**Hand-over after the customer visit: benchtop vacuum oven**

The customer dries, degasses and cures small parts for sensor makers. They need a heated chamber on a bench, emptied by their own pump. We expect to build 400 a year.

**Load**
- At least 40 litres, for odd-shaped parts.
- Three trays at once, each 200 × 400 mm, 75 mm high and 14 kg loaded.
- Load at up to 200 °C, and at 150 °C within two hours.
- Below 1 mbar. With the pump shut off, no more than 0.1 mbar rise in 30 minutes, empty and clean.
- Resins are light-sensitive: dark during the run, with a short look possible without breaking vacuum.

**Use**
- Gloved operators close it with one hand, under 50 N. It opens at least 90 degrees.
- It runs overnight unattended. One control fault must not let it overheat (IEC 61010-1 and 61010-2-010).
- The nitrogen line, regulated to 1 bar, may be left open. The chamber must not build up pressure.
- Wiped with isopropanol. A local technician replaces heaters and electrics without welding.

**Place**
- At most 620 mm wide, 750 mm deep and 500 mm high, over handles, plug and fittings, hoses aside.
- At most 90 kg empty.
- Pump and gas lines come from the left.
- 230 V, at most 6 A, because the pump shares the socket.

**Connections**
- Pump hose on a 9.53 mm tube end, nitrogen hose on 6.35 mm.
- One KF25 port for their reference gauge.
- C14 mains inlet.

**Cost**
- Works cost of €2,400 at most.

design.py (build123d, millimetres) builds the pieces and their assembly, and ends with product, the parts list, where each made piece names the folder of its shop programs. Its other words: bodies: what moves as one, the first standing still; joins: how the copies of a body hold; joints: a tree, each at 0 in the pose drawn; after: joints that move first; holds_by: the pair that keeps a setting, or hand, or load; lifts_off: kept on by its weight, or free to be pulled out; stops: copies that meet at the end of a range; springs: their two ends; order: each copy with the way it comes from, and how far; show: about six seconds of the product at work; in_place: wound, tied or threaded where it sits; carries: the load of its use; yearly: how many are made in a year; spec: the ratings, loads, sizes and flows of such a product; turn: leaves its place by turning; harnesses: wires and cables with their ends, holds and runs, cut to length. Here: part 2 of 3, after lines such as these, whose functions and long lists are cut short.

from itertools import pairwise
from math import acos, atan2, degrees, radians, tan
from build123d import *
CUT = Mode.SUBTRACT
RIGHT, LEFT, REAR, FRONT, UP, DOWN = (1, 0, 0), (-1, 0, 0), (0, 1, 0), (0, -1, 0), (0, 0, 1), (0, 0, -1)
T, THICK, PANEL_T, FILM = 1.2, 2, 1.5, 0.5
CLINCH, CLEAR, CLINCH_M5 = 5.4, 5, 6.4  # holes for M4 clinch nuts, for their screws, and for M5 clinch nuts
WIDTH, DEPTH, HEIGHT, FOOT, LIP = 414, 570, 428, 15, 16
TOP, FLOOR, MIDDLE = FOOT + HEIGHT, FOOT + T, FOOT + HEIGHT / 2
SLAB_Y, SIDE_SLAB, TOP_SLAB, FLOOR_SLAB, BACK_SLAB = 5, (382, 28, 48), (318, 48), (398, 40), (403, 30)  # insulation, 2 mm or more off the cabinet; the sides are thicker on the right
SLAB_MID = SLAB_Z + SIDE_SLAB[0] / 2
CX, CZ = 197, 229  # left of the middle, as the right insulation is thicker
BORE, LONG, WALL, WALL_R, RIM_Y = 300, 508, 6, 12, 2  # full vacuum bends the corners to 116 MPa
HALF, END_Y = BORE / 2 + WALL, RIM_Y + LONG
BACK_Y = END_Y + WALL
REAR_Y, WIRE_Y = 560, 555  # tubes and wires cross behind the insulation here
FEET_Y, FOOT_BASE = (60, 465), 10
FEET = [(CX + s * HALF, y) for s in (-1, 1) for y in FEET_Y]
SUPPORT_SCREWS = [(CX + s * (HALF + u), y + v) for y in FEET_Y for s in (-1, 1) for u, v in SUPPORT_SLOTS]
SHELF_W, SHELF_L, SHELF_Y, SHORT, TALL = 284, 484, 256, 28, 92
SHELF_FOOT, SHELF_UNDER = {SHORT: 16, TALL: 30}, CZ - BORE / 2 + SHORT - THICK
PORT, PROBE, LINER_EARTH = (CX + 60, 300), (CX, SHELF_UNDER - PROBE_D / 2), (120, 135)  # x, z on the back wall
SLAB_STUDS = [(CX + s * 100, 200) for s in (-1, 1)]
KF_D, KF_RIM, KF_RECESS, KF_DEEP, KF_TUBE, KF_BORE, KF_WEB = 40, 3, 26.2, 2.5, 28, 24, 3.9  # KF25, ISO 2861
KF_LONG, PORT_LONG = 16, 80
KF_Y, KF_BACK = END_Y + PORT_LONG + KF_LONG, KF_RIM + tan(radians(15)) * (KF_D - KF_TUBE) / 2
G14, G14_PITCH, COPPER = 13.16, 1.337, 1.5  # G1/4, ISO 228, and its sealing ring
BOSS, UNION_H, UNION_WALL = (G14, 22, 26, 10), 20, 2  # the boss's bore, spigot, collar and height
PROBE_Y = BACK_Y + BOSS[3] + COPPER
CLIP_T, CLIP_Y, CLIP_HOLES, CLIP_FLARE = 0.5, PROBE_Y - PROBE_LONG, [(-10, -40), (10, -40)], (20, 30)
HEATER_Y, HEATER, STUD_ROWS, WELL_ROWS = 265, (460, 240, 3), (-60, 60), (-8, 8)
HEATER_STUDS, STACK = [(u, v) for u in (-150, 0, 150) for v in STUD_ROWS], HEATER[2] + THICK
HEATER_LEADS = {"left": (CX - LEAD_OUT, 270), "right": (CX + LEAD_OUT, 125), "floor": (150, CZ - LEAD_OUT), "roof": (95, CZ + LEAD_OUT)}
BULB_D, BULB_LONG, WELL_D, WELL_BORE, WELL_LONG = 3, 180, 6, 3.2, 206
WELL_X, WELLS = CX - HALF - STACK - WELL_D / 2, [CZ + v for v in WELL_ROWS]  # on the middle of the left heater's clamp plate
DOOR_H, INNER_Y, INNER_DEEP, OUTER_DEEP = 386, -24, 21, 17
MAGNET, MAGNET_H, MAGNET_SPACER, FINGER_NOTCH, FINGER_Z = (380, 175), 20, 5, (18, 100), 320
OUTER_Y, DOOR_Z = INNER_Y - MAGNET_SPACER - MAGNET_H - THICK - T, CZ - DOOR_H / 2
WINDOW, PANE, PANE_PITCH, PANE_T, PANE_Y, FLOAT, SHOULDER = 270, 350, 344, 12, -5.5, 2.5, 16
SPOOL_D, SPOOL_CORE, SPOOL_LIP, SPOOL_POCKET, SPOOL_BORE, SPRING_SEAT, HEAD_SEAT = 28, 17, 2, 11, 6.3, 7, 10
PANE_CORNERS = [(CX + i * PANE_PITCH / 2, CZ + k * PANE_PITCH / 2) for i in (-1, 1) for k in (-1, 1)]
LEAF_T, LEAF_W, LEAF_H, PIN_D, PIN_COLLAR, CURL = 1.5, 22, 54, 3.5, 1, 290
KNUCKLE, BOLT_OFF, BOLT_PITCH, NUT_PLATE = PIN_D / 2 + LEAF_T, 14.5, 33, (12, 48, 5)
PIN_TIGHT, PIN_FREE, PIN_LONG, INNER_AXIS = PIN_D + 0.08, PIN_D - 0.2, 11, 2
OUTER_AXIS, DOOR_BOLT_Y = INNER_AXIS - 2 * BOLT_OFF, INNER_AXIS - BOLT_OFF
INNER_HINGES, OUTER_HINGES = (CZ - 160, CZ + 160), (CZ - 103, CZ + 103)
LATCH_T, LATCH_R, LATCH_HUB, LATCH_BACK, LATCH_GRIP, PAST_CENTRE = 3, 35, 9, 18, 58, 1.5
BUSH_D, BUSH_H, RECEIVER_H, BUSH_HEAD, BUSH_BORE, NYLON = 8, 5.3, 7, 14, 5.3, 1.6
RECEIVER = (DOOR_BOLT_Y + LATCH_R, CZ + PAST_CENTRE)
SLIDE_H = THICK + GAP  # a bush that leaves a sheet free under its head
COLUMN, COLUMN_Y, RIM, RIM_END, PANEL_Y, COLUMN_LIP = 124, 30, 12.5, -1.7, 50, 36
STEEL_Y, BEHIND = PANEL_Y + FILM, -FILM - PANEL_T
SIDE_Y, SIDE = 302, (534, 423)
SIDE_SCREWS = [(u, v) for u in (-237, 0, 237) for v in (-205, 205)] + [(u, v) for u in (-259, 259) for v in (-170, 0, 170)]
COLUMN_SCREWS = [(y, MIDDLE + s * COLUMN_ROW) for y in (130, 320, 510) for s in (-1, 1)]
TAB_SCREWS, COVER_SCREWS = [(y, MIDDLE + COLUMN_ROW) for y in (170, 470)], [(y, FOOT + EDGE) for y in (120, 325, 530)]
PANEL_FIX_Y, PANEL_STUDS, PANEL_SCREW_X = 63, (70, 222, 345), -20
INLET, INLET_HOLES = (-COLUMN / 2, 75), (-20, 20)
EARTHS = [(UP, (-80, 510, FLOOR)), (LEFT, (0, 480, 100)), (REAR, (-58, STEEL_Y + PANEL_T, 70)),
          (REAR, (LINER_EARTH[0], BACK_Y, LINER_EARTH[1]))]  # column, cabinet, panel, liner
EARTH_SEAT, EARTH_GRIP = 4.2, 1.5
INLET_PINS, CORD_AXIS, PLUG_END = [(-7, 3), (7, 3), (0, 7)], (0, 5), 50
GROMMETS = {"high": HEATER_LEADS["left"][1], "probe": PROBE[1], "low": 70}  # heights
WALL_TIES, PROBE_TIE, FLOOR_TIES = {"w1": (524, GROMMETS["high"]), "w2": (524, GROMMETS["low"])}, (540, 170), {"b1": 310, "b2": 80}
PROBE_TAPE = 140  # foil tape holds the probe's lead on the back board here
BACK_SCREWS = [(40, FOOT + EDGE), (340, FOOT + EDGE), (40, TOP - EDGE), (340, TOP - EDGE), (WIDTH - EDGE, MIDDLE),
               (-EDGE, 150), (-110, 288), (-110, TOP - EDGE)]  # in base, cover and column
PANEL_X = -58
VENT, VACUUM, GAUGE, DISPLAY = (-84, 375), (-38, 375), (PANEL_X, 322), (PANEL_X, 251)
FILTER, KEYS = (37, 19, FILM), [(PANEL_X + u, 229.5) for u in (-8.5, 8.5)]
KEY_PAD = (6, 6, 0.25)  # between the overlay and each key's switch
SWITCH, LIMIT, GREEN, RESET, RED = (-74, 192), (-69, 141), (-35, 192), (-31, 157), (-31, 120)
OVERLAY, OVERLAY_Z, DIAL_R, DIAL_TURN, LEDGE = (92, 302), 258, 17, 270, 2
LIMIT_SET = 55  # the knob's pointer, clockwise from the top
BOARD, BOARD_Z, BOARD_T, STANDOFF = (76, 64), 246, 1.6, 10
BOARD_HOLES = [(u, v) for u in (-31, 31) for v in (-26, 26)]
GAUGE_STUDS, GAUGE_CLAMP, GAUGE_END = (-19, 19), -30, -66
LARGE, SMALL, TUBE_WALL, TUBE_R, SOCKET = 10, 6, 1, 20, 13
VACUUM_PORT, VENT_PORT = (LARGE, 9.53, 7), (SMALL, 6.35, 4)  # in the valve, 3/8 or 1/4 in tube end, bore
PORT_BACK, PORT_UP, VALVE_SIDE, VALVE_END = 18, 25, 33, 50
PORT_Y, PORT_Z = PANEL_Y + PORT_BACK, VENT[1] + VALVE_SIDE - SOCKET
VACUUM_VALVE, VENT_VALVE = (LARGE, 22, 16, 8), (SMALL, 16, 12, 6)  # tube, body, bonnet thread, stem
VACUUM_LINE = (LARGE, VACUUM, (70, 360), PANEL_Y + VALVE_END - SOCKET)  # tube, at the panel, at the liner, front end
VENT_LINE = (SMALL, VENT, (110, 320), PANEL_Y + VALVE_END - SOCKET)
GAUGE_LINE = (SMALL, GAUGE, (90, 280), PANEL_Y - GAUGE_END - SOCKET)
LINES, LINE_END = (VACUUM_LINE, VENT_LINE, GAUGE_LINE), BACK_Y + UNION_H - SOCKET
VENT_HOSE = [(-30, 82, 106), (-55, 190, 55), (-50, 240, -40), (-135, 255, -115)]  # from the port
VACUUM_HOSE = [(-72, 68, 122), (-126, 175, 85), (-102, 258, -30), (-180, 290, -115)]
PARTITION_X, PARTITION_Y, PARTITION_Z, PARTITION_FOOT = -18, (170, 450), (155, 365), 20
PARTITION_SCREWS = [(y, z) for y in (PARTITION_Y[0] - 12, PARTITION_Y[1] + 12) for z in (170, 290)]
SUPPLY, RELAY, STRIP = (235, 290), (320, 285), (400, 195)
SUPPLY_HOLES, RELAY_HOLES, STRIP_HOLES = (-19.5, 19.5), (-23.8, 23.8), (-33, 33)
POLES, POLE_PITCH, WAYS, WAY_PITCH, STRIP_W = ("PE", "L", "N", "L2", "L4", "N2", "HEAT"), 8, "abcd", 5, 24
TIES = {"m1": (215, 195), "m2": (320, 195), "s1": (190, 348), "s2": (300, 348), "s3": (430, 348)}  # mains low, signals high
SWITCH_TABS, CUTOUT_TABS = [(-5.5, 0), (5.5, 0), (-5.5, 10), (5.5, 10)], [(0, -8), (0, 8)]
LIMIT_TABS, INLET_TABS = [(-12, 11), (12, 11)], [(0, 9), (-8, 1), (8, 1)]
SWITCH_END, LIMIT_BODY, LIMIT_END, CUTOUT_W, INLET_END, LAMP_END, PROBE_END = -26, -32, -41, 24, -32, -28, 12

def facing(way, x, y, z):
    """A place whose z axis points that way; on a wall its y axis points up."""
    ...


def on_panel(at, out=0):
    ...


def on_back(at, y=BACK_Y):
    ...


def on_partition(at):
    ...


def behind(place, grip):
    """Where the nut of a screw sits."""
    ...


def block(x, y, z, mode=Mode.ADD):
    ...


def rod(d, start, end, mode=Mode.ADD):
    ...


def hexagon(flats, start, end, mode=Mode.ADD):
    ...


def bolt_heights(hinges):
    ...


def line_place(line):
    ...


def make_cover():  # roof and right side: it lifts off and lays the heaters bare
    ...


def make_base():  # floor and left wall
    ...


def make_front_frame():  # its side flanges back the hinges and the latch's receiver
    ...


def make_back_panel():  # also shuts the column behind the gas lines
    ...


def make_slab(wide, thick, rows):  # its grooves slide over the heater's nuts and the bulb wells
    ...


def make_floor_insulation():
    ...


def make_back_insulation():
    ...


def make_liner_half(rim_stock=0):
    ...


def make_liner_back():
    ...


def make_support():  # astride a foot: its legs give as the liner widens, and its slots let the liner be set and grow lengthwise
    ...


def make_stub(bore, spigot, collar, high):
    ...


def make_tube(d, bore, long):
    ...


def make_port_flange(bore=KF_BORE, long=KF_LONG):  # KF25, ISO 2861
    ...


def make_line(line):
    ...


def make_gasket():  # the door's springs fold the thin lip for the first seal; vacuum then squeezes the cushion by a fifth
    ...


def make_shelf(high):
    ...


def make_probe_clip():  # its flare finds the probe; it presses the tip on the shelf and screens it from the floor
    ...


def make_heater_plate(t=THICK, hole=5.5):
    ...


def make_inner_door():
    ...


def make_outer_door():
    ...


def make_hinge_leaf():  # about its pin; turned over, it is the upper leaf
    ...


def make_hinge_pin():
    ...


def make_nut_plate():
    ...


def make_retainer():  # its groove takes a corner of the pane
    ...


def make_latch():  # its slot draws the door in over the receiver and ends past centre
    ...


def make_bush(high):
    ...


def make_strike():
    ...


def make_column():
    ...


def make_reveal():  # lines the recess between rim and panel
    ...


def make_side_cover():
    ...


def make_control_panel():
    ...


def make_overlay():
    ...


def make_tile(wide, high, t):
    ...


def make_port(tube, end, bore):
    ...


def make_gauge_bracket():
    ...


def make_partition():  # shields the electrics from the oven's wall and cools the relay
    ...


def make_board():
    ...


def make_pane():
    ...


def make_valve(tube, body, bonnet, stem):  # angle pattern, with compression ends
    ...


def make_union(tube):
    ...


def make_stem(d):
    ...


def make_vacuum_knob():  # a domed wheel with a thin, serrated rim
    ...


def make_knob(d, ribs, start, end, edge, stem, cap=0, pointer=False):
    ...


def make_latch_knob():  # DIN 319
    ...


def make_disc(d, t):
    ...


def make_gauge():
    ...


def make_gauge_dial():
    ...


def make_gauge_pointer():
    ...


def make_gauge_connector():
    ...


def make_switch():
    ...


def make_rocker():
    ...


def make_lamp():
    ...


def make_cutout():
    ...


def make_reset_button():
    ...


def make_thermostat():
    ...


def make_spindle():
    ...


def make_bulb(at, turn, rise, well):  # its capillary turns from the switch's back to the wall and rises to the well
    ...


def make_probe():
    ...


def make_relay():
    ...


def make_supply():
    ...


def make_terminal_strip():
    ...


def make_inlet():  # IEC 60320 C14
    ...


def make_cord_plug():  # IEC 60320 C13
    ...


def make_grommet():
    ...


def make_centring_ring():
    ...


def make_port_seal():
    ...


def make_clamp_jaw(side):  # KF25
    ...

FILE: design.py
def make_hose(d, bore, way):  # over the column and down its side; the run on to the pump or gas supply is left off
    with BuildPart() as hose:
        with BuildLine():
            run = Line((0, 0, 4), (0, 0, PORT_UP))
            for p in way:
                run = TangentArc(run @ 1, p, tangent=run % 1)
        with BuildSketch(Plane.XY.offset(4)):
            Circle(d / 2)
            Circle(bore / 2, mode=CUT)
        sweep()
    return hose.part


def make_hose_clamp():
    with BuildPart() as clamp:
        rod(14, 0, 8)
        with Locations(Location((-9, 0, 4), (90, 0, 0))):
            rod(6, -6, 6)
            hexagon(6, 6, 9)
        rod(12.5, 0, 8, CUT)
    return clamp.part


def make_foot():
    with BuildPart() as foot:
        rod(25, -FOOT_BASE, 4 - FOOT_BASE)
        fillet(foot.edges().group_by(Axis.Z)[-1], 1.6)
        hexagon(14, 4 - FOOT_BASE, 0)
        rod(8, 3 - FOOT_BASE, 0, CUT)
    return foot.part


# ---------------------------------------------------------------- fasteners

def make_stud(d, long, flange, start, end):
    with BuildPart() as stud:
        rod(d, 0, long)
        rod(flange, start, end)
    return stud.part


def make_screw(d, long, head, high, key=0):
    with BuildPart() as screw:
        rod(head, 0, high)
        fillet(screw.edges().group_by(Axis.Z)[-1], 0.6 * high)
        rod(d, -long, 0)
        if key:
            hexagon(key, high / 3, high, CUT)
        else:
            with PolarLocations(0, 2, 0, 180):
                block((-d / 2, d / 2), (-0.4, 0.4), (high / 2, high), CUT)
    return screw.part


def make_bolt():
    with BuildPart() as bolt:
        rod(9.2, 0, 3.5)
        chamfer(bolt.edges().group_by(Axis.Z)[-1], 0.6)
        hexagon(8, 0, 3.5, Mode.INTERSECT)
        rod(5, -10, 0)
    return bolt.part


def make_shoulder_screw():
    with BuildPart() as screw:
        rod(5, -9.5, 0)
        rod(6, 0, SHOULDER)
        rod(10, SHOULDER, SHOULDER + 4.5)
        hexagon(3, SHOULDER + 2, SHOULDER + 4.5, CUT)
    return screw.part


def make_nut(d, flats, high):
    with BuildPart() as nut:
        hexagon(flats, 0, high)
        Hole(d / 2)
    return nut.part


def make_clinch_nut(d, body, shank):
    with BuildPart() as nut:
        rod(body, 0, 2)
        rod(shank, -0.9, 0)
        Hole(d / 2)
    return nut.part


def make_flange_nut():
    with BuildPart() as nut:
        rod(10, 0, 1)
        hexagon(7, 0, 4.6)
        Hole(2)
    return nut.part


def make_countersunk_screw():
    with BuildPart() as screw:
        Cone(1.5, 3.36, 1.86, align=(Align.CENTER, Align.CENTER, Align.MAX))
        rod(3, -8, 0)
        hexagon(2, -1.2, 0, CUT)
    return screw.part


# ---------------------------------------------------------------- assembly

if __name__ == "__main__":
    pan_head = {long: make_screw(4, long, 8, 3.1) for long in (5, 6, 10, 12)}
    clinch, clinch5, leaf, pin = make_clinch_nut(4, 7.9, CLINCH), make_clinch_nut(5, 8.7, CLINCH_M5), make_hinge_leaf(), make_hinge_pin()
    bolt, washer, nut_plate, bush, slide_bush = make_bolt(), make_tube(10, 5.3, 1), make_nut_plate(), make_bush(BUSH_H), make_bush(SLIDE_H)
    nut3, nut4, nut5, stud4 = make_nut(3, 5.5, 2.4), make_nut(4, 7, 3.2), make_nut(5, 8, 4.7), make_stud(4, 10, 5.5, 0, 1)
    half, support, flange_nut = make_liner_half(), make_support(), make_flange_nut()
    lamp, tall_shelf, retainer, shoulder_screw = make_lamp(), make_shelf(TALL), make_retainer(), make_shoulder_screw()
    hinges = [Pos(-KNUCKLE, y, z) for y, heights in ((INNER_AXIS, INNER_HINGES), (OUTER_AXIS, OUTER_HINGES)) for z in heights]
    leaves = hinges + [h * Rot(180, 0, 0) for h in hinges]
    bolts = [h * facing(LEFT, PIN_D / 2, BOLT_OFF, z) for h in leaves for z in bolt_heights([0])]
    heaters = [facing(way, CX + way[0] * HALF, HEATER_Y, CZ + way[2] * HALF) * Rot(0, 0, 90 * abs(way[2])) for way in (LEFT, RIGHT, DOWN, UP)]
    seats = [Pos(*p, FLOOR) for p in SUPPORT_SCREWS]
    heater_studs = [h * Pos(p) for h in heaters for p in HEATER_STUDS]
    panel_studs = [facing(RIGHT, T - COLUMN, PANEL_FIX_Y, z) for z in PANEL_STUDS]
    corners = [facing(REAR, x, INNER_Y + THICK, z) for x, z in PANE_CORNERS]
    bushes = [facing(RIGHT, WIDTH, *p) for p in ((DOOR_BOLT_Y, CZ), (DOOR_BOLT_Y, CZ + BOLT_PITCH), RECEIVER)]
    supply, relay, strip = map(on_partition, (SUPPLY, RELAY, STRIP))
    board, limit = on_panel((PANEL_X, BOARD_Z), -FILM - STANDOFF - BOARD_T), on_panel(LIMIT) * Rot(0, 0, -LIMIT_SET)
    shelf, clip, over = Pos(CX, SHELF_Y, CZ - BORE / 2), Pos(CX, CLIP_Y, SHELF_UNDER), Rot(180, 0, 0)
    back_screws = [on_back(p, DEPTH + T) for p in BACK_SCREWS]
    cover_screws = [facing(RIGHT, WIDTH, *p) for p in COVER_SCREWS] + [facing(LEFT, -T, *p) for p in TAB_SCREWS]
    side_screws = [facing(LEFT, -COLUMN - T, SIDE_Y + u, MIDDLE + v) for u, v in SIDE_SCREWS]
    inlet_screws, earths = [on_back(INLET, DEPTH) * Pos(u, 0, 3) for u in INLET_HOLES], [facing(way, *p) for way, p in EARTHS]
    assembly = Compound(children=[
        Location() * make_base(),  # Base-1
        Location() * make_cover(),  # Cover-1
        *[p * pan_head[5] for p in cover_screws],  # Cover screw
        *[behind(p, 2 * T) * clinch for p in cover_screws],  # Cover nut
        Location() * make_front_frame(),  # Front frame-1
        *[behind(p, LEAF_T + 2 * T) * clinch5 for p in bolts[:4]],  # Frame nut
        behind(bushes[2], 2 * T) * clinch5,  # Frame nut-5
        facing(FRONT, 0, DEPTH + T, 0) * make_back_panel(),  # Back panel-1
        *[p * pan_head[5] for p in back_screws],  # Back screw
        *[behind(p, 2 * T) * clinch for p in back_screws],  # Back nut
        *[Pos(*p, FOOT_BASE) * make_foot() for p in FEET],  # Foot
        *[Pos(*p, FOOT_BASE) * make_stud(8, 25, 8, 3 - FOOT_BASE, 0) for p in FEET],  # Foot stud
        *[facing(DOWN, *p, FOOT) * make_nut(8, 13, 4) for p in FEET],  # Foot lock nut
        Location((CX - HALF - STACK, 0, SLAB_MID), (0, -90, 0)) * make_slab(SIDE_SLAB[0], SIDE_SLAB[1], [CZ - SLAB_MID + v for v in STUD_ROWS + WELL_ROWS]),  # Left insulation-1
        Location((CX + HALF + STACK, 0, SLAB_MID), (0, 90, 0)) * make_slab(SIDE_SLAB[0], SIDE_SLAB[2], [SLAB_MID - CZ + v for v in STUD_ROWS]),  # Right insulation-1
        Pos(0, 0, FLOOR) * make_floor_insulation(),  # Floor insulation-1
        Pos(CX, 0, CZ + HALF + STACK) * make_slab(*TOP_SLAB, STUD_ROWS),  # Top insulation-1
        facing(FRONT, 0, BACK_Y + BACK_SLAB[1], 0) * make_back_insulation(),  # Back insulation-1
        *[on_back(p) * make_stud(5, 40, 6.5, 0, 1) for p in SLAB_STUDS],  # Insulation stud
        *[on_back(p, BACK_Y + BACK_SLAB[1]) * make_tube(30, 5.3, 1.5) for p in SLAB_STUDS],  # Insulation washer
        *[on_back(p, BACK_Y + BACK_SLAB[1] + 1.5) * nut5 for p in SLAB_STUDS],  # Insulation nut
        *[Location((CX, RIM_Y, CZ), (0, a, 0)) * half for a in (180, 0)],  # Liner half
        facing(FRONT, CX, BACK_Y, CZ) * make_liner_back(),  # Liner back-1
        *[Location((x, y, FLOOR), (0, 0, 180 * (x < CX))) * support for x, y in FEET],  # Support
        *[Pos(*p, FLOOR) * make_nut(8, 14, 6.5) for p in FEET],  # Weld nut
        *[p * Pos(0, 0, THICK) * make_tube(15, 5.3, THICK) for p in seats[:4]],  # Support washer
        *[p * slide_bush for p in seats[4:]],  # Slide bush
        *[p * Pos(0, 0, h + THICK) * bolt for p, h in zip(seats, [THICK] * 4 + [SLIDE_H] * 4)],  # Support screw
        *[behind(p, T) * clinch5 for p in seats],  # Support nut
        on_back(VACUUM_LINE[2]) * make_union(LARGE),  # Large union-1
        *[on_back(line[2]) * make_union(SMALL) for line in LINES[1:]],  # Small union
        on_back(PROBE) * make_stub(*BOSS),  # Probe boss-1
        line_place(VACUUM_LINE) * make_line(VACUUM_LINE),  # Vacuum tube-1
        line_place(VENT_LINE) * make_line(VENT_LINE),  # Vent tube-1
        line_place(GAUGE_LINE) * make_line(GAUGE_LINE),  # Gauge tube-1
        on_back(PORT, END_Y) * make_tube(KF_TUBE, KF_BORE, PORT_LONG),  # Access tube-1
        on_back(PORT, KF_Y) * over * make_port_flange(),  # Access flange-1
        on_back(PORT, KF_Y + KF_WEB / 2) * make_centring_ring(),  # Centring ring-1
        on_back(PORT, KF_Y + KF_WEB / 2) * make_port_seal(),  # Port O-ring-1
        on_back(PORT, KF_Y + KF_WEB) * make_port_flange(0, KF_BACK + 0.5),  # Port blank-1
        on_back(PORT, KF_Y + KF_WEB / 2) * make_clamp_jaw(Keep.TOP),  # Port clamp-1
        on_back(PORT, KF_Y + KF_WEB / 2) * make_clamp_jaw(Keep.BOTTOM),  # Port clamp jaw-1
        facing(FRONT, CX, RIM_Y, CZ) * make_gasket(),  # Gasket-1
        shelf * make_shelf(SHORT),  # Short shelf-1
        *[shelf * Pos(0, 0, SHORT + z) * tall_shelf for z in (0, TALL)],  # Tall shelf
        clip * make_probe_clip(),  # Probe clip-1
        *[clip * Pos(*p, THICK) * make_countersunk_screw() for p in CLIP_HOLES],  # Clip screw
        *[clip * Pos(*p, -CLIP_T) * over * nut3 for p in CLIP_HOLES],  # Clip nut
        on_back(PROBE, PROBE_Y) * make_probe(),  # Probe-1
        on_back(PROBE, PROBE_Y - COPPER) * make_tube(18, 14.2, COPPER),  # Probe seal-1
        *[h * make_heater_plate(HEATER[2], 7) for h in heaters],  # Heater
        *[h * Pos(0, 0, HEATER[2]) * make_heater_plate() for h in heaters],  # Clamp plate
        *[p * stud4 for p in heater_studs],  # Heater stud
        *[p * Pos(0, 0, STACK) * flange_nut for p in heater_studs],  # Clamp nut
        *[facing(FRONT, WELL_X, BACK_Y, z) * make_tube(WELL_D, WELL_BORE, WELL_LONG) for z in WELLS],  # Bulb well
        Location() * make_bulb(LIMIT, 125, 492, WELLS[0]),  # Capillary-1
        Location() * make_bulb((RESET[0] + 10, RESET[1] - 10), 90, 484, WELLS[1]),  # Cut-out capillary-1
        Location() * make_inner_door(),  # Inner door-1
        Location() * make_outer_door(),  # Outer door-1
        *[h * leaf for h in leaves],  # Hinge leaf
        *[h * pin for h in hinges],  # Hinge pin
        *[p * washer for p in bolts],  # Hinge washer
        *[p * Pos(0, 0, 1) * bolt for p in bolts],  # Hinge bolt
        *[h * facing(RIGHT, KNUCKLE + t, BOLT_OFF, 0) * nut_plate for h, t in zip(leaves[2:], [THICK] * 4 + [T] * 2)],  # Nut plate
        facing(LEFT, WIDTH - THICK, DOOR_BOLT_Y, CZ + BOLT_PITCH / 2) * nut_plate,  # Nut plate-7
        facing(FRONT, CX, PANE_Y, CZ) * make_pane(),  # Pane-1
        *[p * Pos(0, 0, FLOAT) * retainer for p in corners],  # Retainer
        *[p * make_tube(10, 8, FLOAT + SPRING_SEAT) for p in corners],  # Pane spring
        *[p * shoulder_screw for p in corners],  # Shoulder screw
        *[behind(p, THICK) * washer for p in corners],  # Door washer
        *[behind(p, THICK + 1) * nut5 for p in corners],  # Door nut
        bushes[0] * Pos(0, 0, NYLON) * make_latch(),  # Latch-1
        bushes[0] * Pos(LATCH_GRIP, 0, NYLON + LATCH_T) * make_stud(6, 10, 7.5, 0, 1),  # Latch stud-1
        bushes[0] * Pos(LATCH_GRIP, 0, NYLON + LATCH_T + 1) * make_latch_knob(),  # Latch knob-1
        bushes[0] * make_tube(16, 8.4, NYLON),  # Latch washer-1
        bushes[0] * Pos(0, 0, NYLON + LATCH_T + 0.1) * make_tube(16, 8.4, 0.5),  # Wave washer-1
        *[p * bush for p in bushes[:2]],  # Latch bush
        bushes[2] * make_bush(RECEIVER_H),  # Receiver-1
        *[p * Pos(0, 0, h + THICK) * make_screw(5, 16, 9.5, 2.75, key=3) for p, h in zip(bushes, (BUSH_H, BUSH_H, RECEIVER_H))],  # Latch screw
        facing(FRONT, MAGNET[0], INNER_Y, MAGNET[1]) * make_tube(8, 4.3, MAGNET_SPACER),  # Magnet spacer-1
        facing(FRONT, MAGNET[0], INNER_Y - MAGNET_SPACER, MAGNET[1]) * make_tube(16, 4, MAGNET_H),  # Magnet-1
        on_back(MAGNET, INNER_Y + THICK) * pan_head[12],  # Catch screw-1
        on_back(MAGNET, OUTER_Y + T) * make_strike(),  # Strike-1
        Location() * make_column(),  # Column-1
        Pos(0, 0, MIDDLE) * make_reveal(),  # Reveal-1
        *[facing(LEFT, -T, *p) * pan_head[5] for p in COLUMN_SCREWS],  # Column screw
        *[facing(RIGHT, T, *p) * clinch for p in COLUMN_SCREWS + PARTITION_SCREWS],  # Wall nut
        facing(LEFT, -COLUMN, SIDE_Y, MIDDLE) * make_side_cover(),  # Side cover-1
        *[p * pan_head[5] for p in side_screws],  # Side screw
        *[behind(p, 2 * T) * clinch for p in side_screws],  # Side nut
        Location() * make_control_panel(),  # Control panel-1
        *[p * stud4 for p in panel_studs],  # Panel stud
        *[p * Pos(0, 0, PANEL_T) * flange_nut for p in panel_studs],  # Flange nut
        facing(DOWN, PANEL_SCREW_X, PANEL_FIX_Y, FOOT) * pan_head[5],  # Panel screw-1
        Pos(PANEL_SCREW_X, PANEL_FIX_Y, FLOOR + PANEL_T) * clinch,  # Panel nut-1
        on_panel((0, 0), -FILM) * make_overlay(),  # Overlay-1
        on_panel(DISPLAY, -FILM) * make_tile(*FILTER),  # Display window-1
        *[on_panel(key, -FILM - KEY_PAD[2]) * make_tile(*KEY_PAD) for key in KEYS],  # Key pad
        board * make_board(),  # Controller board-1
        *[board * Pos(*p, BOARD_T + STANDOFF) * over * make_tube(4.2, 3, STANDOFF) for p in BOARD_HOLES],  # Standoff
        *[board * Pos(p) * over * make_screw(3, 6, 5.6, 2.4) for p in BOARD_HOLES],  # Board screw
        on_panel(VACUUM) * make_valve(*VACUUM_VALVE),  # Vacuum valve-1
        on_panel(VACUUM) * make_stem(VACUUM_VALVE[3]),  # Vacuum stem-1
        on_panel(VACUUM) * make_nut(VACUUM_VALVE[2], 20, 4),  # Vacuum valve nut-1
        on_panel(VACUUM) * make_vacuum_knob(),  # Vacuum knob-1
        Pos(VACUUM[0], PORT_Y, PORT_Z) * make_port(*VACUUM_PORT),  # Vacuum port-1
        on_panel(VENT) * make_valve(*VENT_VALVE),  # Vent valve-1
        on_panel(VENT) * make_stem(VENT_VALVE[3]),  # Vent stem-1
        on_panel(VENT) * make_nut(VENT_VALVE[2], 16, 4),  # Vent valve nut-1
        on_panel(VENT) * make_knob(23, 36, 11, 25, 1.5, VENT_VALVE[3], cap=15),  # Vent knob-1
        on_panel(VENT, 25 - FILM) * make_disc(15, FILM),  # Vent knob cap-1
        Pos(VENT[0], PORT_Y, PORT_Z) * make_port(*VENT_PORT),  # Vent port-1
        Pos(VENT[0], PORT_Y, TOP) * make_hose(9, 6, VENT_HOSE),  # Vent hose-1
        Pos(VACUUM[0], PORT_Y, TOP) * make_hose(13, 9, VACUUM_HOSE),  # Vacuum hose-1
        Pos(VACUUM[0], PORT_Y, TOP + 5) * make_hose_clamp(),  # Hose clamp-1
        on_panel(GAUGE) * make_gauge(),  # Gauge-1
        on_panel(GAUGE, 2) * make_gauge_dial(),  # Gauge dial-1
        on_panel(GAUGE, 2.7) * Rot(0, 0, -DIAL_TURN / 2) * make_gauge_pointer(),  # Gauge pointer-1
        on_panel(GAUGE, 6.5) * make_disc(50, 1.5),  # Gauge lens-1
        on_panel(GAUGE) * make_gauge_bracket(),  # Gauge bracket-1
        *[on_panel(GAUGE, GAUGE_CLAMP) * Pos(u, 0) * over * nut4 for u in GAUGE_STUDS],  # Gauge nut
        on_panel(GAUGE) * make_gauge_connector(),  # Gauge connector-1
        on_panel(GAUGE, -45 - COPPER) * make_tube(9.5, 5.2, COPPER),  # Gauge seal-1
        on_panel(SWITCH) * make_switch(),  # Power switch-1
        on_panel(SWITCH, 1) * Rot(8, 0, 0) * make_rocker(),  # Rocker-1
        on_panel(GREEN) * lamp,  # Green lamp-1
        on_panel(RED) * lamp,  # Red lamp-1
        *[on_panel(p, BEHIND) * over * make_nut(8, 11, 2) for p in (GREEN, RED)],  # Lamp nut
        on_panel(RESET) * make_cutout(),  # Thermal cut-out-1
        on_panel(RESET) * make_reset_button(),  # Reset button-1
        *[on_panel(p) * make_nut(10, 12, 2.5) for p in (RESET, LIMIT)],  # Bush nut
        on_panel(LIMIT) * make_thermostat(),  # Limit thermostat-1
        limit * make_spindle(),  # Limit spindle-1
        limit * make_knob(32, 50, 1, 18, 0.5, 6, cap=28, pointer=True),  # Limit knob-1
        on_panel(LIMIT, 18 - FILM) * make_disc(28, FILM),  # Limit knob cap-1
        Location() * make_partition(),  # Partition-1
        *[facing(LEFT, -THICK, *p) * make_tube(9, 4.3, 0.8) for p in PARTITION_SCREWS],  # Partition washer
        *[facing(LEFT, -THICK - 0.8, *p) * pan_head[6] for p in PARTITION_SCREWS],  # Partition screw
        supply * make_supply(),  # Power supply-1
        *[supply * Pos(0, v, -THICK) * over * make_screw(3, 4, 5.6, 2.4) for v in SUPPLY_HOLES],  # Supply screw
        relay * make_relay(),  # Relay-1
        *[relay * Pos(0, v, 3) * pan_head[10] for v in RELAY_HOLES],  # Relay screw
        *[relay * Pos(0, v, -THICK) * over * nut4 for v in RELAY_HOLES],  # Relay nut
        strip * make_terminal_strip(),  # Terminal strip-1
        *[strip * Pos(0, v, 4) * make_screw(3, 10, 5.6, 2.4) for v in STRIP_HOLES],  # Strip screw
        *[strip * Pos(0, v, -THICK) * over * nut3 for v in STRIP_HOLES],  # Strip nut
        on_back(INLET, DEPTH) * make_inlet(),  # Mains inlet-1
        on_back(INLET, DEPTH) * make_cord_plug(),  # Cord plug-1
        *[p * make_countersunk_screw() for p in inlet_screws],  # Inlet screw
        *[behind(p, 3 + T) * nut3 for p in inlet_screws],  # Inlet nut
        *[p * stud4 for p in earths],  # Earth stud
        *[p * Pos(0, 0, z) * nut4 for z in (1, EARTH_SEAT + EARTH_GRIP) for p in earths],  # Earth nut
        *[p * Pos(0, 0, EARTH_SEAT) * make_tube(8, 4.3, EARTH_GRIP) for p in earths],  # Earth washer
        *[facing(LEFT, 0, WIRE_Y, z) * make_grommet() for z in GROMMETS.values()],  # Grommet
    ])


# ---------------------------------------------------------------- product

def copies(name, *numbers):
    """Copies 1 to n, or first to last."""
    first, last = (1, *numbers)[-2:]
    return [f"{name}-{k}" for k in range(first, last + 1)]


def named(item):
    return item if isinstance(item, list) else [item if item[0] == "@" or item[-1].isdigit() else item + "-1"]


def put(way, travel, *items):
    """One step for each item, all from the same side."""
    return [{"put": named(item), "from": way, "travel": travel} for item in items]


def led(path, *items):
    """One step for each item, along several straight moves."""
    return [{"put": named(item), "path": path} for item in items]


def group(name, first, *steps):
    return {"group": name, "steps": [{"put": named(first)}, *steps]}


def joined(how, to, *items):
    return [[copy, named(to)[0], how] for item in items for copy in named(item)]


def made(material, finish, *names, **more):
    return {n: {"folder": n.lower().replace(" ", "_"), "material": material, "finish": finish, **more} for n in names}


def bought(name, material, finish, grams, *threads, **more):
    return {"bought": name, "material": material, "finish": finish, "grams": grams, **({"threads": threads} if threads else {}), **more}


def standard(size, *names, finish="stainless"):
    return {n: {"bought": size, "finish": finish} for n in names}


def thread(male, d, pitch, start, end, x=0, y=0):
    return {"male": male, "d": d, "pitch": pitch, "from": [x, y, start], "to": [x, y, end]}


def valve(name, unit, sizes, grams):
    bonnet, stem = sizes[2:]
    return {f"{name} valve": bought(unit, "stainless steel 316", "stainless", grams, thread(True, bonnet, 1, BEHIND, 10), thread(False, stem, 1, -12, 0)),
            f"{name} stem": bought(unit, "stainless steel 316", "stainless", grams / 10, thread(True, stem, 1, -16, 0)),
            f"{name} valve nut": bought(f"panel nut M{bonnet}x1", STEEL, "stainless", 4, thread(False, bonnet, 1, 0, 4))}


def hinge_steps(first):
    """Bolts on two leaves; the lower leaves take their pins."""
    pins = put(UP, 30, copies("Hinge pin", first, first + 1)) if first < 5 else []
    plates = put(RIGHT, 2, copies("Nut plate", first - 2, first - 1)) if first > 1 else []
    return [*plates, *put(LEFT, 20, copies("Hinge leaf", first, first + 1)), *pins,
            *put(LEFT, 20, *[copies(n, 2 * first - 1, 2 * first + 2) for n in ("Hinge washer", "Hinge bolt")])]


def earth_set(k):
    return f"Earth nut-{k}", f"Earth washer-{k}", f"Earth nut-{k + len(EARTHS)}"


def point(place, *local):
    return [round(v, 2) for v in (place * Pos(*local)).position]


def end(unit, by, out, pins):
    return {"on": named(unit)[0], "by": by, "at": [sum(c) / len(c) for c in zip(*pins.values())], "out": out, "pins": pins,
            **({"row": LEFT} if "fork" in by else {})}


def terminals(unit, by, place, out, level, points):
    return end(unit, by, out, {str(k): point(place, *p, level) for k, p in enumerate(points, 1)})


def poles(side, ways):
    """One side of the terminal strip. A way takes one wire, and is named by its pole and a letter."""
    return end("Terminal strip", "ferrule", side, {way: point(on_partition(STRIP), -STRIP_W / 2 * side[1], POLE_PITCH * (POLES.index(way[:-1]) - 3),
                                                              WAY_PITCH * (WAYS.index(way[-1]) + 1)) for way in ways.split()})


def earth(k, out):
    way, at = EARTHS[k - 1]
    return {"on": f"Earth stud-{k}", "by": "ring M4", "at": point(facing(way, *at), 0, 0, EARTH_SEAT), "out": out, "row": way}


def ties(off, *names):
    return {n: {"tie": "Partition-1", "at": [PARTITION_X - off, *TIES[n]], "along": REAR} for n in names}


def grommet(name):
    return [[x, WIRE_Y, GROMMETS[name]] for x in (-12, 12)]


def through(x, z):
    return [[x, y, z] for y in (BACK_Y + BACK_SLAB[1] + 3, BACK_Y + 12)]


def wires(size, amps, *links):
    """Each link is a net, its colour, and the pins that it joins in a chain."""
    return [[net, a, b, f"{size} {colour}", amps] for net, colour, *pins in map(str.split, links) for a, b in pairwise(pins)]


def control(name, kind, at, travel, **more):
    return {"name": name, "type": kind, "on": "frame", "moves": name, "at": point(on_panel(at), 0, 0, 1), "axis": FRONT, "range": travel, **more}


STEEL = "stainless steel 304"
GAUGE_UNIT = "panel vacuum gauge 50, -1 to 0 bar, G1/4 back entry, two M4 studs"
LIMIT_UNIT = "capillary thermostat 50-260 C, 16 A, M10 bush with peg, bulb 3 x 180"
SWITCH_UNIT = "green lit rocker switch 31 x 25, 2-pole, 16 A, 230 V"
CUTOUT_UNIT = "capillary thermal cut-out, opens at 280 C, fail-safe, hand reset, 250 V 16 A, M10 bush, bulb 3 x 180"
FOOT_UNIT, RING_UNIT = "levelling foot M8 x 25, fixed base 25, 100 kg", "KF25 centring ring with FKM O-ring 28 x 5"
VENT_KNOB, LIMIT_KNOB = "valve knob 24 with cap, 6 mm D shaft", "pointer knob 32 with cap, 6 mm D shaft"
SWING = {"axis": DOWN, "angle": 90}
STUDS, CLAMP_NUTS = ([copies(name, k, k + 5) for k in (1, 7, 13, 19)] for name in ("Heater stud", "Clamp nut"))  # left, right, floor, roof
AMPS = 5.6

# Live: fused inlet, switch, cut-out, limit thermostat, relay, heaters. The red lamp lights when cut-out or thermostat is open.
HARNESSES = [
    {"name": "Inlet", "after": "Back insulation-1",
     "ends": {"inlet": terminals("Mains inlet", "spade 6.3", on_back(INLET, DEPTH), FRONT, INLET_END, INLET_TABS), "strip": poles(REAR, "PEb PEc Lc Nc"),
              "column": earth(1, FRONT), "bond": earth(1, RIGHT), "cabinet": earth(2, FRONT)},
     "holds": {"fork": {"at": [-55, 460, 135], "along": UP}},
     "runs": [["inlet", 95, "fork", 75, "strip"], ["fork", 145, "column"], ["fork", 160, "bond"], ["fork", 75, "cabinet"]],
     "wires": wires("AWG18", AMPS, "L brown inlet.2 strip.Lc", "N blue inlet.3 strip.Nc")
     + wires("AWG18", 0, "PE green-yellow inlet.1 column.1", "PE green-yellow bond.1 strip.PEc", "PE green-yellow cabinet.1 strip.PEb")},
    {"name": "Panel", "after": "Back insulation-1",
     "ends": {"strip": poles(FRONT, "PEa PEb Lb Nb L2a L2b L2c L2d L4a L4b L4c N2a N2b N2c HEATa HEATb"), "panel": earth(3, UP),
              "relay": terminals("Relay", "fork M4", on_partition(RELAY), DOWN, 15, [(12.7, -24), (-12.7, -24)]),
              "supply": terminals("Power supply", "fork M3", on_partition(SUPPLY), DOWN, 16, [(u, -25) for u in (-16, -8, 0)]),
              "switch": terminals("Power switch", "spade 6.3", on_panel(SWITCH), REAR, SWITCH_END, SWITCH_TABS),
              "cutout": terminals("Thermal cut-out", "spade 6.3", on_panel(RESET), REAR, LIMIT_END, CUTOUT_TABS),
              "limit": terminals("Limit thermostat", "spade 6.3", on_panel(LIMIT), REAR, LIMIT_END, LIMIT_TABS),
              "green": terminals("Green lamp", "lead", on_panel(GREEN), REAR, LAMP_END, [(-1.5, 0), (1.5, 0)]),
              "red": terminals("Red lamp", "lead", on_panel(RED), REAR, LAMP_END, [(-1.5, 0), (1.5, 0)])},
     "holds": {**ties(6, "m1", "m2"), "fork": {"at": [-50, 160, 175], "along": REAR}},
     "runs": [["strip", 66, "m2"], {"via": ["m2", 110, "m1", 70, "fork"], "cover": "ties"}, ["m2", 70, "relay"], ["m1", 80, "supply"],
              ["fork", 85, "switch"], ["fork", 70, "cutout"], ["fork", 70, "limit"], ["fork", 90, "green"], ["fork", 110, "red"],
              ["fork", 160, [-58, 110, 95], "panel"]],
     "wires": wires("AWG18", AMPS, "L brown strip.Lb switch.1", "N blue strip.Nb switch.2", "L2 black switch.3 strip.L2b", "N2 blue switch.4 strip.N2b",
                    "L2 black strip.L2c cutout.1", "L3 white cutout.2 limit.1", "L4 grey limit.2 strip.L4b", "L4 grey strip.L4a relay.1",
                    "HEAT red relay.2 strip.HEATa")
     + wires("AWG18", 0.1, "L2 black strip.L2a supply.1", "N2 blue strip.N2a supply.2")
     + wires("AWG18", 0, "PE green-yellow strip.PEb panel.1", "PE green-yellow strip.PEa supply.3")
     + wires("AWG20", 0.01, "HEAT red strip.HEATb green.1", "N2 blue strip.N2c green.2", "L2 black strip.L2d red.1", "L4 grey strip.L4c red.2")},
    {"name": "Heaters", "after": "Back insulation-1",  # the heaters' own glass-braided leads, held to the cabinet by ETFE ties; the liner's ring is bare nickel
     "ends": {"strip": poles(REAR, "PEa N2a N2b N2c N2d HEATa HEATb HEATc HEATd"), "liner": earth(4, LEFT),
              **{name: terminals(f"Heater-{k}", "lead", on_back(at, HEATER_Y + HEATER[0] / 2) * Rot(0, 0, 90 * (k < 3)), REAR, 0, [(-1.5, 0), (1.5, 0)])
                 for k, (name, at) in enumerate(HEATER_LEADS.items(), 1)}},
     "holds": {**{n: {"tie": "Base-1", "at": [-5, *at], "along": REAR} for n, at in WALL_TIES.items()},
               **{n: {"tie": "Base-1", "at": [x, WIRE_Y, FLOOR + 4], "along": RIGHT} for n, x in FLOOR_TIES.items()},
               "fork": {"at": [-25, 460, 205], "along": REAR}},
     "runs": [["strip", 47, "fork", 105, "w1"], ["fork", 170, [-20, 490, 140], "w2", 156, *grommet("low"), "b2", 233, "b1"],
              ["w1", 152, *grommet("high"), *through(*HEATER_LEADS["left"]), "left"], ["w1", 272, *grommet("high"), *through(*HEATER_LEADS["roof"]), "roof"],
              ["b1", 178, *through(*HEATER_LEADS["right"]), "right"], ["b2", 155, *through(*HEATER_LEADS["floor"]), "floor"],
              ["b2", 166, *through(LINER_EARTH[0] - 21, LINER_EARTH[1]), "liner"]],
     "wires": wires("AWG18 glass", 0, "PE green-yellow strip.PEa liner.1")
     + [wire for h, way in zip(HEATER_LEADS, WAYS)
        for wire in wires("AWG20 glass", AMPS / 4, f"HEAT white strip.HEAT{way} {h}.1", f"N2 blue {h}.2 strip.N2{way}")]},
    {"name": "Signals", "after": "Back insulation-1",
     "ends": {**{ref: {"board": "Controller board-1", "ref": ref} for ref in ("J1", "J2", "J3")},
              "supply": terminals("Power supply", "fork M3", on_partition(SUPPLY), DOWN, 16, [(16, -25), (8, -25)]),
              "relay": terminals("Relay", "fork M3", on_partition(RELAY), UP, 15, [(-12.7, 24), (12.7, 24)]),
              "probe": terminals("Probe", "lead", on_back(PROBE, PROBE_Y), REAR, PROBE_END, [(0, v) for v in (-1.4, 0, 1.4)])},
     "holds": {**ties(5, "s1", "s2", "s3"), "fork": {"at": [-45, 130, 255], "along": REAR}, "p1": {"tie": "Base-1", "at": [-4, *PROBE_TIE], "along": UP},
               "p2": {"by": "tape", "on": "Back insulation-1", "at": [PROBE_TAPE, BACK_Y + BACK_SLAB[1] + 2, PROBE[1]], "along": RIGHT}},
     "runs": [{"via": ["s2", 135, "s3", 255, [-28, 530, 290], "p1", 224, *grommet("probe"), "p2", 68, "probe"], "cover": "grey sleeve"},
              ["s2", 115, "s1", 125, "fork"], ["s2", 45, "relay"], ["fork", 110, "supply"], ["fork", 85, "J1"], ["fork", 75, "J2"], ["fork", 65, "J3"]],
     "wires": wires("AWG24", 0.1, "+5V red supply.1 J1.1", "GND black supply.2 J1.2", "+5V orange J2.1 relay.1", "RELAY violet J2.2 relay.2")
     + wires("AWG24 PTFE", 0.01, "FORCE red J3.1 probe.1", "RTDP red J3.2 probe.2", "RTDN white J3.3 probe.3")},
    {"name": "Mains cord",  # a bought cord set, of which only the first length is drawn
     "ends": {"plug": {"on": "Mains inlet-1", "drawn": "Cord plug-1", "by": "C13", "at": point(on_back(INLET, DEPTH), *CORD_AXIS, PLUG_END), "out": REAR},
              "wall": {"by": "open", "at": [-COLUMN - 40, DEPTH + 90, 4], "out": RIGHT}},
     "runs": [["plug", 160, "wall"]],
     "cables": [{"kind": "3x1 mains cord", "d": 7, "from": "plug", "to": "wall", "amps": AMPS}]},
]

product = {
    "name": "Benchtop vacuum oven",
    "yearly": 400,
    "pieces": {
        **made(STEEL, "#c4c6c8 paint", "Cover"),  # powder on the outside only: the bare inside earths on the base
        **made(STEEL, "stainless", "Base", "Front frame", "Back panel", "Column", "Reveal", "Side cover", "Inner door", "Outer door",
               "Liner half", "Liner back", "Support", "Access tube", "Access flange",
               "Vacuum tube", "Vent tube", "Gauge tube", "Vacuum port", "Vent port", "Gauge bracket", "Hinge leaf", "Latch"),

        **made(STEEL, "stainless", "Probe boss", threads=[thread(False, G14, G14_PITCH, BOSS[3], -WALL)]),
        **made(STEEL, "stainless", "Nut plate", threads=[thread(False, 5, 0.8, 0, NUT_PLATE[2], y=v) for v in bolt_heights([0])]),
        **made("nickel silver", "nickel silver", "Hinge pin", "Latch bush", "Slide bush", "Receiver"),
        **made("stainless steel 430", "stainless", "Strike"),
        **made("stainless spring steel 301", "stainless", "Probe clip", flexible=True),
        **made(STEEL, "stainless", "Pane spring"),  # hard-drawn wire
        **made("aluminium 5052-H32", "aluminium", "Short shelf", "Tall shelf", "Partition", "Clamp plate", "Bulb well"),
        # The body-soluble silicate wool grade. Each board is wrapped in aluminium foil and taped shut, cut edges too; no foil is drawn
        **made("ceramic fibre board", "aluminium", "Left insulation", "Right insulation", "Top insulation", "Floor insulation", "Back insulation"),
        **made("steel DC01", "#c4c6c8 paint", "Control panel"),
        **made("PC", "#5c625f plastic", "Overlay", "Key pad"),
        **made("PC", "#06493f plastic", "Display window"),
        **made("silicone", "#b5452c rubber", "Gasket"),
        **made("PTFE", "white plastic", "Retainer"),
        **made("FR4", "green plastic", "Controller board"),
        **standard("ISO7045 M4x5", "Back screw", "Cover screw", "Column screw", "Side screw", "Panel screw"),
        **standard("ISO7045 M4x6", "Partition screw"), **standard("ISO7089 M4", "Partition washer"), **standard("ISO7045 M4x12", "Catch screw"),
        **standard("CLINCH M4", "Back nut", "Wall nut", "Cover nut", "Side nut", "Panel nut"),  # the hardened kind, for stainless sheet
        **standard("CLINCH M5", "Frame nut", "Support nut"),
        **standard("ISO4017 M5x10", "Support screw"), **standard("ISO10642 M3x8", "Inlet screw", "Clip screw"),
        **standard("ISO4017 M5x10", "Hinge bolt", finish="zinc steel"), **standard("ISO7089 M5", "Hinge washer", "Door washer"),
        **standard("ISO4032 M5", "Door nut", "Insulation nut"), **standard("ISO4032 M3", "Inlet nut", "Strip nut", "Clip nut"),
        **standard("ISO4032 M4", "Gauge nut", "Relay nut", "Earth nut"),
        **standard("ISO7380 M5x16", "Latch screw"),
        **standard("ISO7045 M3x6", "Board screw"), **standard("ISO7045 M3x4", "Supply screw"), **standard("ISO7045 M3x10", "Strip screw"),
        **standard("ISO7045 M4x10", "Relay screw"), **standard("STANDOFF M3x10", "Standoff"), **standard("ISO4035 M8", "Foot lock nut"),
        **standard("NYLON M8", "Latch washer", finish="white plastic"), **standard("DIN137 M8", "Wave washer"),
        **{f"{use} stud": bought("weld stud M4 x 10, ISO 13918 PT, A2", STEEL, "stainless", 1, thread(True, 4, 0.7, 1, 10)) for use in ("Heater", "Panel", "Earth")},
        "Flange nut": bought("serrated flange nut M4, A2", STEEL, "stainless", 1.3, thread(False, 4, 0.7, 0, 4.6)),
        "Clamp nut": bought("nut M4 with captive conical washer, A2", STEEL, "stainless", 1.3, thread(False, 4, 0.7, 0, 4.6)),
        "Latch stud": bought("weld stud M6 x 10, ISO 13918 PT, A2", STEEL, "stainless", 2.3, thread(True, 6, 1, 1, 10)),
        "Latch knob": bought("ball knob DIN 319 C25, M6, black", "phenolic plastic", "black plastic", 11, thread(False, 6, 1, 0, 11)),
        "Magnet spacer": bought("spacer sleeve 8 x 4.3 x 5, A2", STEEL, "stainless", 1.4),
        **{f"{size} union": bought(f"weld-in compression fitting for {d} mm tube", "stainless steel 316", "stainless", 3.5 * d)
           for size, d in (("Large", LARGE), ("Small", SMALL))},
        "Support washer": bought("heavy washer M5, DIN 7349, 15 x 2, A2", STEEL, "stainless", 2.4),
        "Earth washer": bought("toothed lock washer M4, DIN 6798 A, A2", STEEL, "stainless", 0.14),
        "Probe seal": bought("copper sealing ring 14 x 18 x 1.5, DIN 7603", "copper", "copper", 1.3),
        "Gauge seal": bought("copper gauge washer G1/4, 5.2 x 9.5 x 1.5, EN 837", "copper", "copper", 0.7),
        "Weld nut": bought("weld nut M8, DIN 929, A2", STEEL, "stainless", 6, thread(False, 8, 1.25, 0, 6.5)),
        "Shoulder screw": bought("shoulder screw 6 x 16, M5, ISO 7379, A2", STEEL, "stainless", 7.3, thread(True, 5, 0.8, -2, -9.5)),
        "Lamp nut": bought("panel nut M8x0.75", "brass", "nickel", 1, thread(False, 8, 0.75, 0, 2)),
        "Bush nut": bought("panel nut M10x0.75", "brass", "nickel", 1, thread(False, 10, 0.75, 0, 2.5)),
        "Foot": bought(FOOT_UNIT, "pa6", "black plastic", 2.4),
        "Foot stud": bought(FOOT_UNIT, "zinc steel", "zinc steel", 11.5, thread(True, 8, 1.25, 0, 25)),
        "Pane": bought("toughened glass 350 x 350 x 12, corners notched, edges ground", "glass", "clear", 3540),
        "Insulation stud": bought("weld stud M5 x 40, ISO 13918 PT, A2", STEEL, "stainless", 6, thread(True, 5, 0.8, 1, 40)),
        "Insulation washer": bought("penny washer M5, 30 x 1.5, A2", STEEL, "stainless", 8),
        "Magnet": bought("AlNiCo pot magnet 16 x 20, M4, 20 N", "steel", "zinc steel", 29, thread(False, 4, 0.7, 0, 6)),
        "Centring ring": bought(RING_UNIT, STEEL, "stainless", 7.6),
        "Port O-ring": bought(RING_UNIT, "rubber FKM", "black rubber", 3.8),
        "Port blank": bought("KF blank flange KF25, stainless", STEEL, "stainless", 42),
        **{jaw: bought("KF25 swing clamp, two jaws with wing nut", "aluminium", "aluminium", 33) for jaw in ("Port clamp", "Port clamp jaw")},
        **valve("Vacuum", "angle needle valve, 10 mm compression ends, 6 mm seat, PTFE packing", VACUUM_VALVE, 160),
        **valve("Vent", "angle needle valve, 6 mm compression ends, 4 mm seat, PTFE packing", VENT_VALVE, 95),
        "Vacuum knob": bought("valve knob 42, domed, 8 mm D shaft", "ABS", "black plastic", 14),
        "Vent knob": bought(VENT_KNOB, "ABS", "black plastic", 6),
        "Vent knob cap": bought(VENT_KNOB, "aluminium", "white paint", 0.3),
        "Limit knob": bought(LIMIT_KNOB, "ABS", "black plastic", 12),
        "Limit knob cap": bought(LIMIT_KNOB, "aluminium", "aluminium", 1),
        "Vent hose": bought("polyurethane hose 9 x 6", "rubber PU", "#0a5fe0 plastic", 22, flexible=True),
        "Vacuum hose": bought("translucent polyurethane hose 13 x 9", "rubber PU", "#e4e6ea plastic", 34, flexible=True),
        "Hose clamp": bought("worm drive hose clip 10-16", STEEL, "stainless", 6),
        "Gauge": bought(GAUGE_UNIT, STEEL, "chrome", 110, thread(True, G14, G14_PITCH, -34, -45), *[thread(True, 4, 0.7, -26, -41, u) for u in GAUGE_STUDS]),
        "Gauge dial": bought(GAUGE_UNIT, "aluminium", "white paint", 2.4),
        "Gauge pointer": bought(GAUGE_UNIT, "aluminium", "black paint", 0.2),
        "Gauge lens": bought(GAUGE_UNIT, "pc", "clear", 3.5),
        "Gauge connector": bought("compression fitting 6 mm tube to G1/4 female", "stainless steel 316", "stainless", 35, thread(False, G14, G14_PITCH, -35, -45 - COPPER)),
        "Heater": bought("mica plate heater 460 x 240 x 3, 230 V 320 W, with glass-braided leads", STEEL, "stainless", 1200),
        "Probe": bought("temperature probe Pt100, 6 x 300, G1/4, short neck, 3-wire PTFE leads", STEEL, "stainless", 60, thread(True, G14, G14_PITCH, 0, -12)),
        "Limit thermostat": bought(LIMIT_UNIT, "phenolic plastic", "white plastic", 65, thread(True, 10, 0.75, BEHIND, 3.5)),
        "Limit spindle": bought(LIMIT_UNIT, "zinc steel", "zinc steel", 5),
        "Capillary": bought(LIMIT_UNIT, "copper", "copper", 20, flexible=True),
        "Power switch": bought(SWITCH_UNIT, "pa66", "black plastic", 11),
        "Rocker": bought(SWITCH_UNIT, "pc", "#0c9a78 plastic", 3),
        "Green lamp": bought("panel indicator lamp 8 mm, neon, 230 V AC, green", "pc", "#0b5a3c plastic", 4, thread(True, 8, 0.75, 0, -12)),
        "Red lamp": bought("panel indicator lamp 8 mm, neon, 230 V AC, red", "pc", "#7a1014 plastic", 4, thread(True, 8, 0.75, 0, -12)),
        "Thermal cut-out": bought(CUTOUT_UNIT, "phenolic plastic", "nickel", 45, thread(True, 10, 0.75, BEHIND, 5)),
        "Reset button": bought(CUTOUT_UNIT, "pa66", "#7a1c14 plastic", 0.4),
        "Cut-out capillary": bought(CUTOUT_UNIT, "copper", "copper", 20, flexible=True),
        "Relay": bought("panel solid state relay 240 V 25 A, 3 to 32 V DC input, finger-safe", "potted plastic on aluminium", "black plastic", 103),
        "Power supply": bought("cased mains power supply 230 V to 5 V 15 W", "aluminium", "aluminium", 130, *[thread(False, 3, 0.5, 0, 2, y=v) for v in SUPPLY_HOLES]),
        "Terminal strip": bought("push-in distribution terminal block, 7 poles of 8 ways, 1.5 mm2, 450 V, 17 A", "pa6", "white plastic", 50),
        "Mains inlet": bought("IEC appliance inlet C14, 10 A, with two 6.3 A fuses, screwed, 6.3 mm tabs", "pa6", "black plastic", 19),
        "Cord plug": bought("C13 plug of a 10 A cord set, with moulded strain relief", "PVC", "black plastic", 28),
        "Grommet": bought("snap-in nylon grommet for a 16 mm hole, bore 12.7, panels to 1.6 mm", "pa66", "black plastic", 0.6),
    },
    "bodies": {
        "frame": [],
        "inner door": ["Inner door-1", *copies("Hinge leaf", 3, 6), *copies("Hinge pin", 3, 4), *copies("Nut plate", 4), "Nut plate-7",
                       *copies("Hinge washer", 5, 12), *copies("Hinge bolt", 5, 12), *copies("Shoulder screw", 4), *copies("Door nut", 4),
                       *copies("Door washer", 4), *copies("Pane spring", 4), *copies("Latch bush", 2), *copies("Latch screw", 2),
                       "Latch washer-1", "Wave washer-1", "Magnet-1", "Magnet spacer-1", "Catch screw-1"],
        "outer door": ["Outer door-1", "Strike-1", *copies("Hinge leaf", 7, 8), *copies("Nut plate", 5, 6),
                       *copies("Hinge washer", 13, 16), *copies("Hinge bolt", 13, 16)],
        "pane": ["Pane-1", *copies("Retainer", 4)],
        "latch": ["Latch-1", "Latch stud-1", "Latch knob-1"],
        "vacuum valve": ["Vacuum stem-1", "Vacuum knob-1"],
        "vent valve": ["Vent stem-1", "Vent knob-1", "Vent knob cap-1"],
        "limit": ["Limit spindle-1", "Limit knob-1", "Limit knob cap-1"],
        "power": ["Rocker-1"],
        "pointer": ["Gauge pointer-1"],
    },
    "joins": [
        *joined("weld", "Base", "Front frame"), *joined("weld", "Outer door", "Strike"),  # spot welds
        *joined("weld", "Column", "Earth stud-1", copies("Panel stud", 3)), *joined("weld", "Base", "Earth stud-2"),  # stud welds
        *joined("weld", "Control panel", "Earth stud-3"), *joined("weld", "Latch", "Latch stud"),
        *joined("weld", "Liner back", "Earth stud-4", copies("Insulation stud", 2)),
        *joined("weld", "Liner half-1", STUDS[0], STUDS[2][1::2], STUDS[3][1::2]), *joined("weld", "Liner half-2", STUDS[1], STUDS[2][::2], STUDS[3][::2]),
        # TIG. Every vacuum seam is welded on the inside: the two long ones right through and dressed flush,
        # the back wall by a fillet, with only stitches outside; no bead is drawn
        *joined("weld", "Liner half-1", "Liner half-2", "Liner back", copies("Support", 2)),
        *joined("weld", "Liner half-2", "Liner back", copies("Support", 3, 4)), *joined("weld", "Column", "Reveal"),
        *joined("weld", "Liner back", "Large union", copies("Small union", 2), "Probe boss", "Access tube"),
        *joined("weld", "Access tube", "Access flange"), *joined("weld", "Clamp plate-1", copies("Bulb well", 2)),
        *joined("weld", "Base", copies("Weld nut", 4)),  # projection welds
        *[[f"Hinge pin-{k}", f"Hinge leaf-{k}", "press"] for k in range(1, 5)],  # knurled
        # Nuts and standoffs are self-clinching: the sheet flows into an undercut
        *joined("press", "Base", copies("Support nut", 8), copies("Wall nut", 10), copies("Cover nut", 3), copies("Back nut", 2)),
        *joined("press", "Cover", copies("Cover nut", 4, 5), copies("Back nut", 3, 5)), *joined("press", "Front frame", copies("Frame nut", 5)),
        *joined("press", "Column", copies("Side nut", 12), copies("Back nut", 6, 8)), *joined("press", "Control panel", "Panel nut", copies("Standoff", 4)),
        *joined("glue", "Control panel", "Overlay", "Display window"), *joined("glue", "Overlay", copies("Key pad", 2)),  # adhesive film
        *joined("snap", "Control panel", "Power switch"), *joined("snap", "Base", copies("Grommet", 3)),
        # Each knob is pushed tight on its shaft, and a flat turns it
        *joined("press", "Vacuum stem", "Vacuum knob"), *joined("press", "Vent stem", "Vent knob"), *joined("press", "Limit spindle", "Limit knob"),
        # Compression ends: a nut closes a ferrule on each tube and can be undone
        *joined("crimp", "Vacuum valve", "Vacuum tube", "Vacuum port"), *joined("crimp", "Vent valve", "Vent tube", "Vent port"),
        *joined("crimp", "Gauge tube", "Gauge connector", "Small union-2"), *joined("crimp", "Vent tube", "Small union-1"),
        *joined("crimp", "Vacuum tube", "Large union"),
        *joined("crimp", "Gauge", "Gauge lens"),  # by the gauge's maker
        *joined("press", "Vent port", "Vent hose"), *joined("press", "Vacuum port", "Vacuum hose"), *joined("clamp", "Vacuum hose", "Hose clamp"),
        # One hinged clamp that its wing nut draws shut, drawn and fitted as two jaws
        *[join for jaw in ("Port clamp", "Port clamp jaw") for join in joined("clamp", jaw, "Access flange", "Port blank")],
        # The gasket's groove grips the rim and the plug's contacts grip the pins; both pull off by hand
        *joined("press", "Gasket", copies("Liner half", 2)), *joined("press", "Mains inlet", "Cord plug"),
        ["Tall shelf-1", "Short shelf-1", "rests"], ["Tall shelf-2", "Tall shelf-1", "rests"],
        ["Floor insulation-1", "Base-1", "rests"], ["Top insulation-1", "Clamp plate-4", "rests"], *joined("rests", "Floor insulation", "Left insulation", "Right insulation"),
    ],
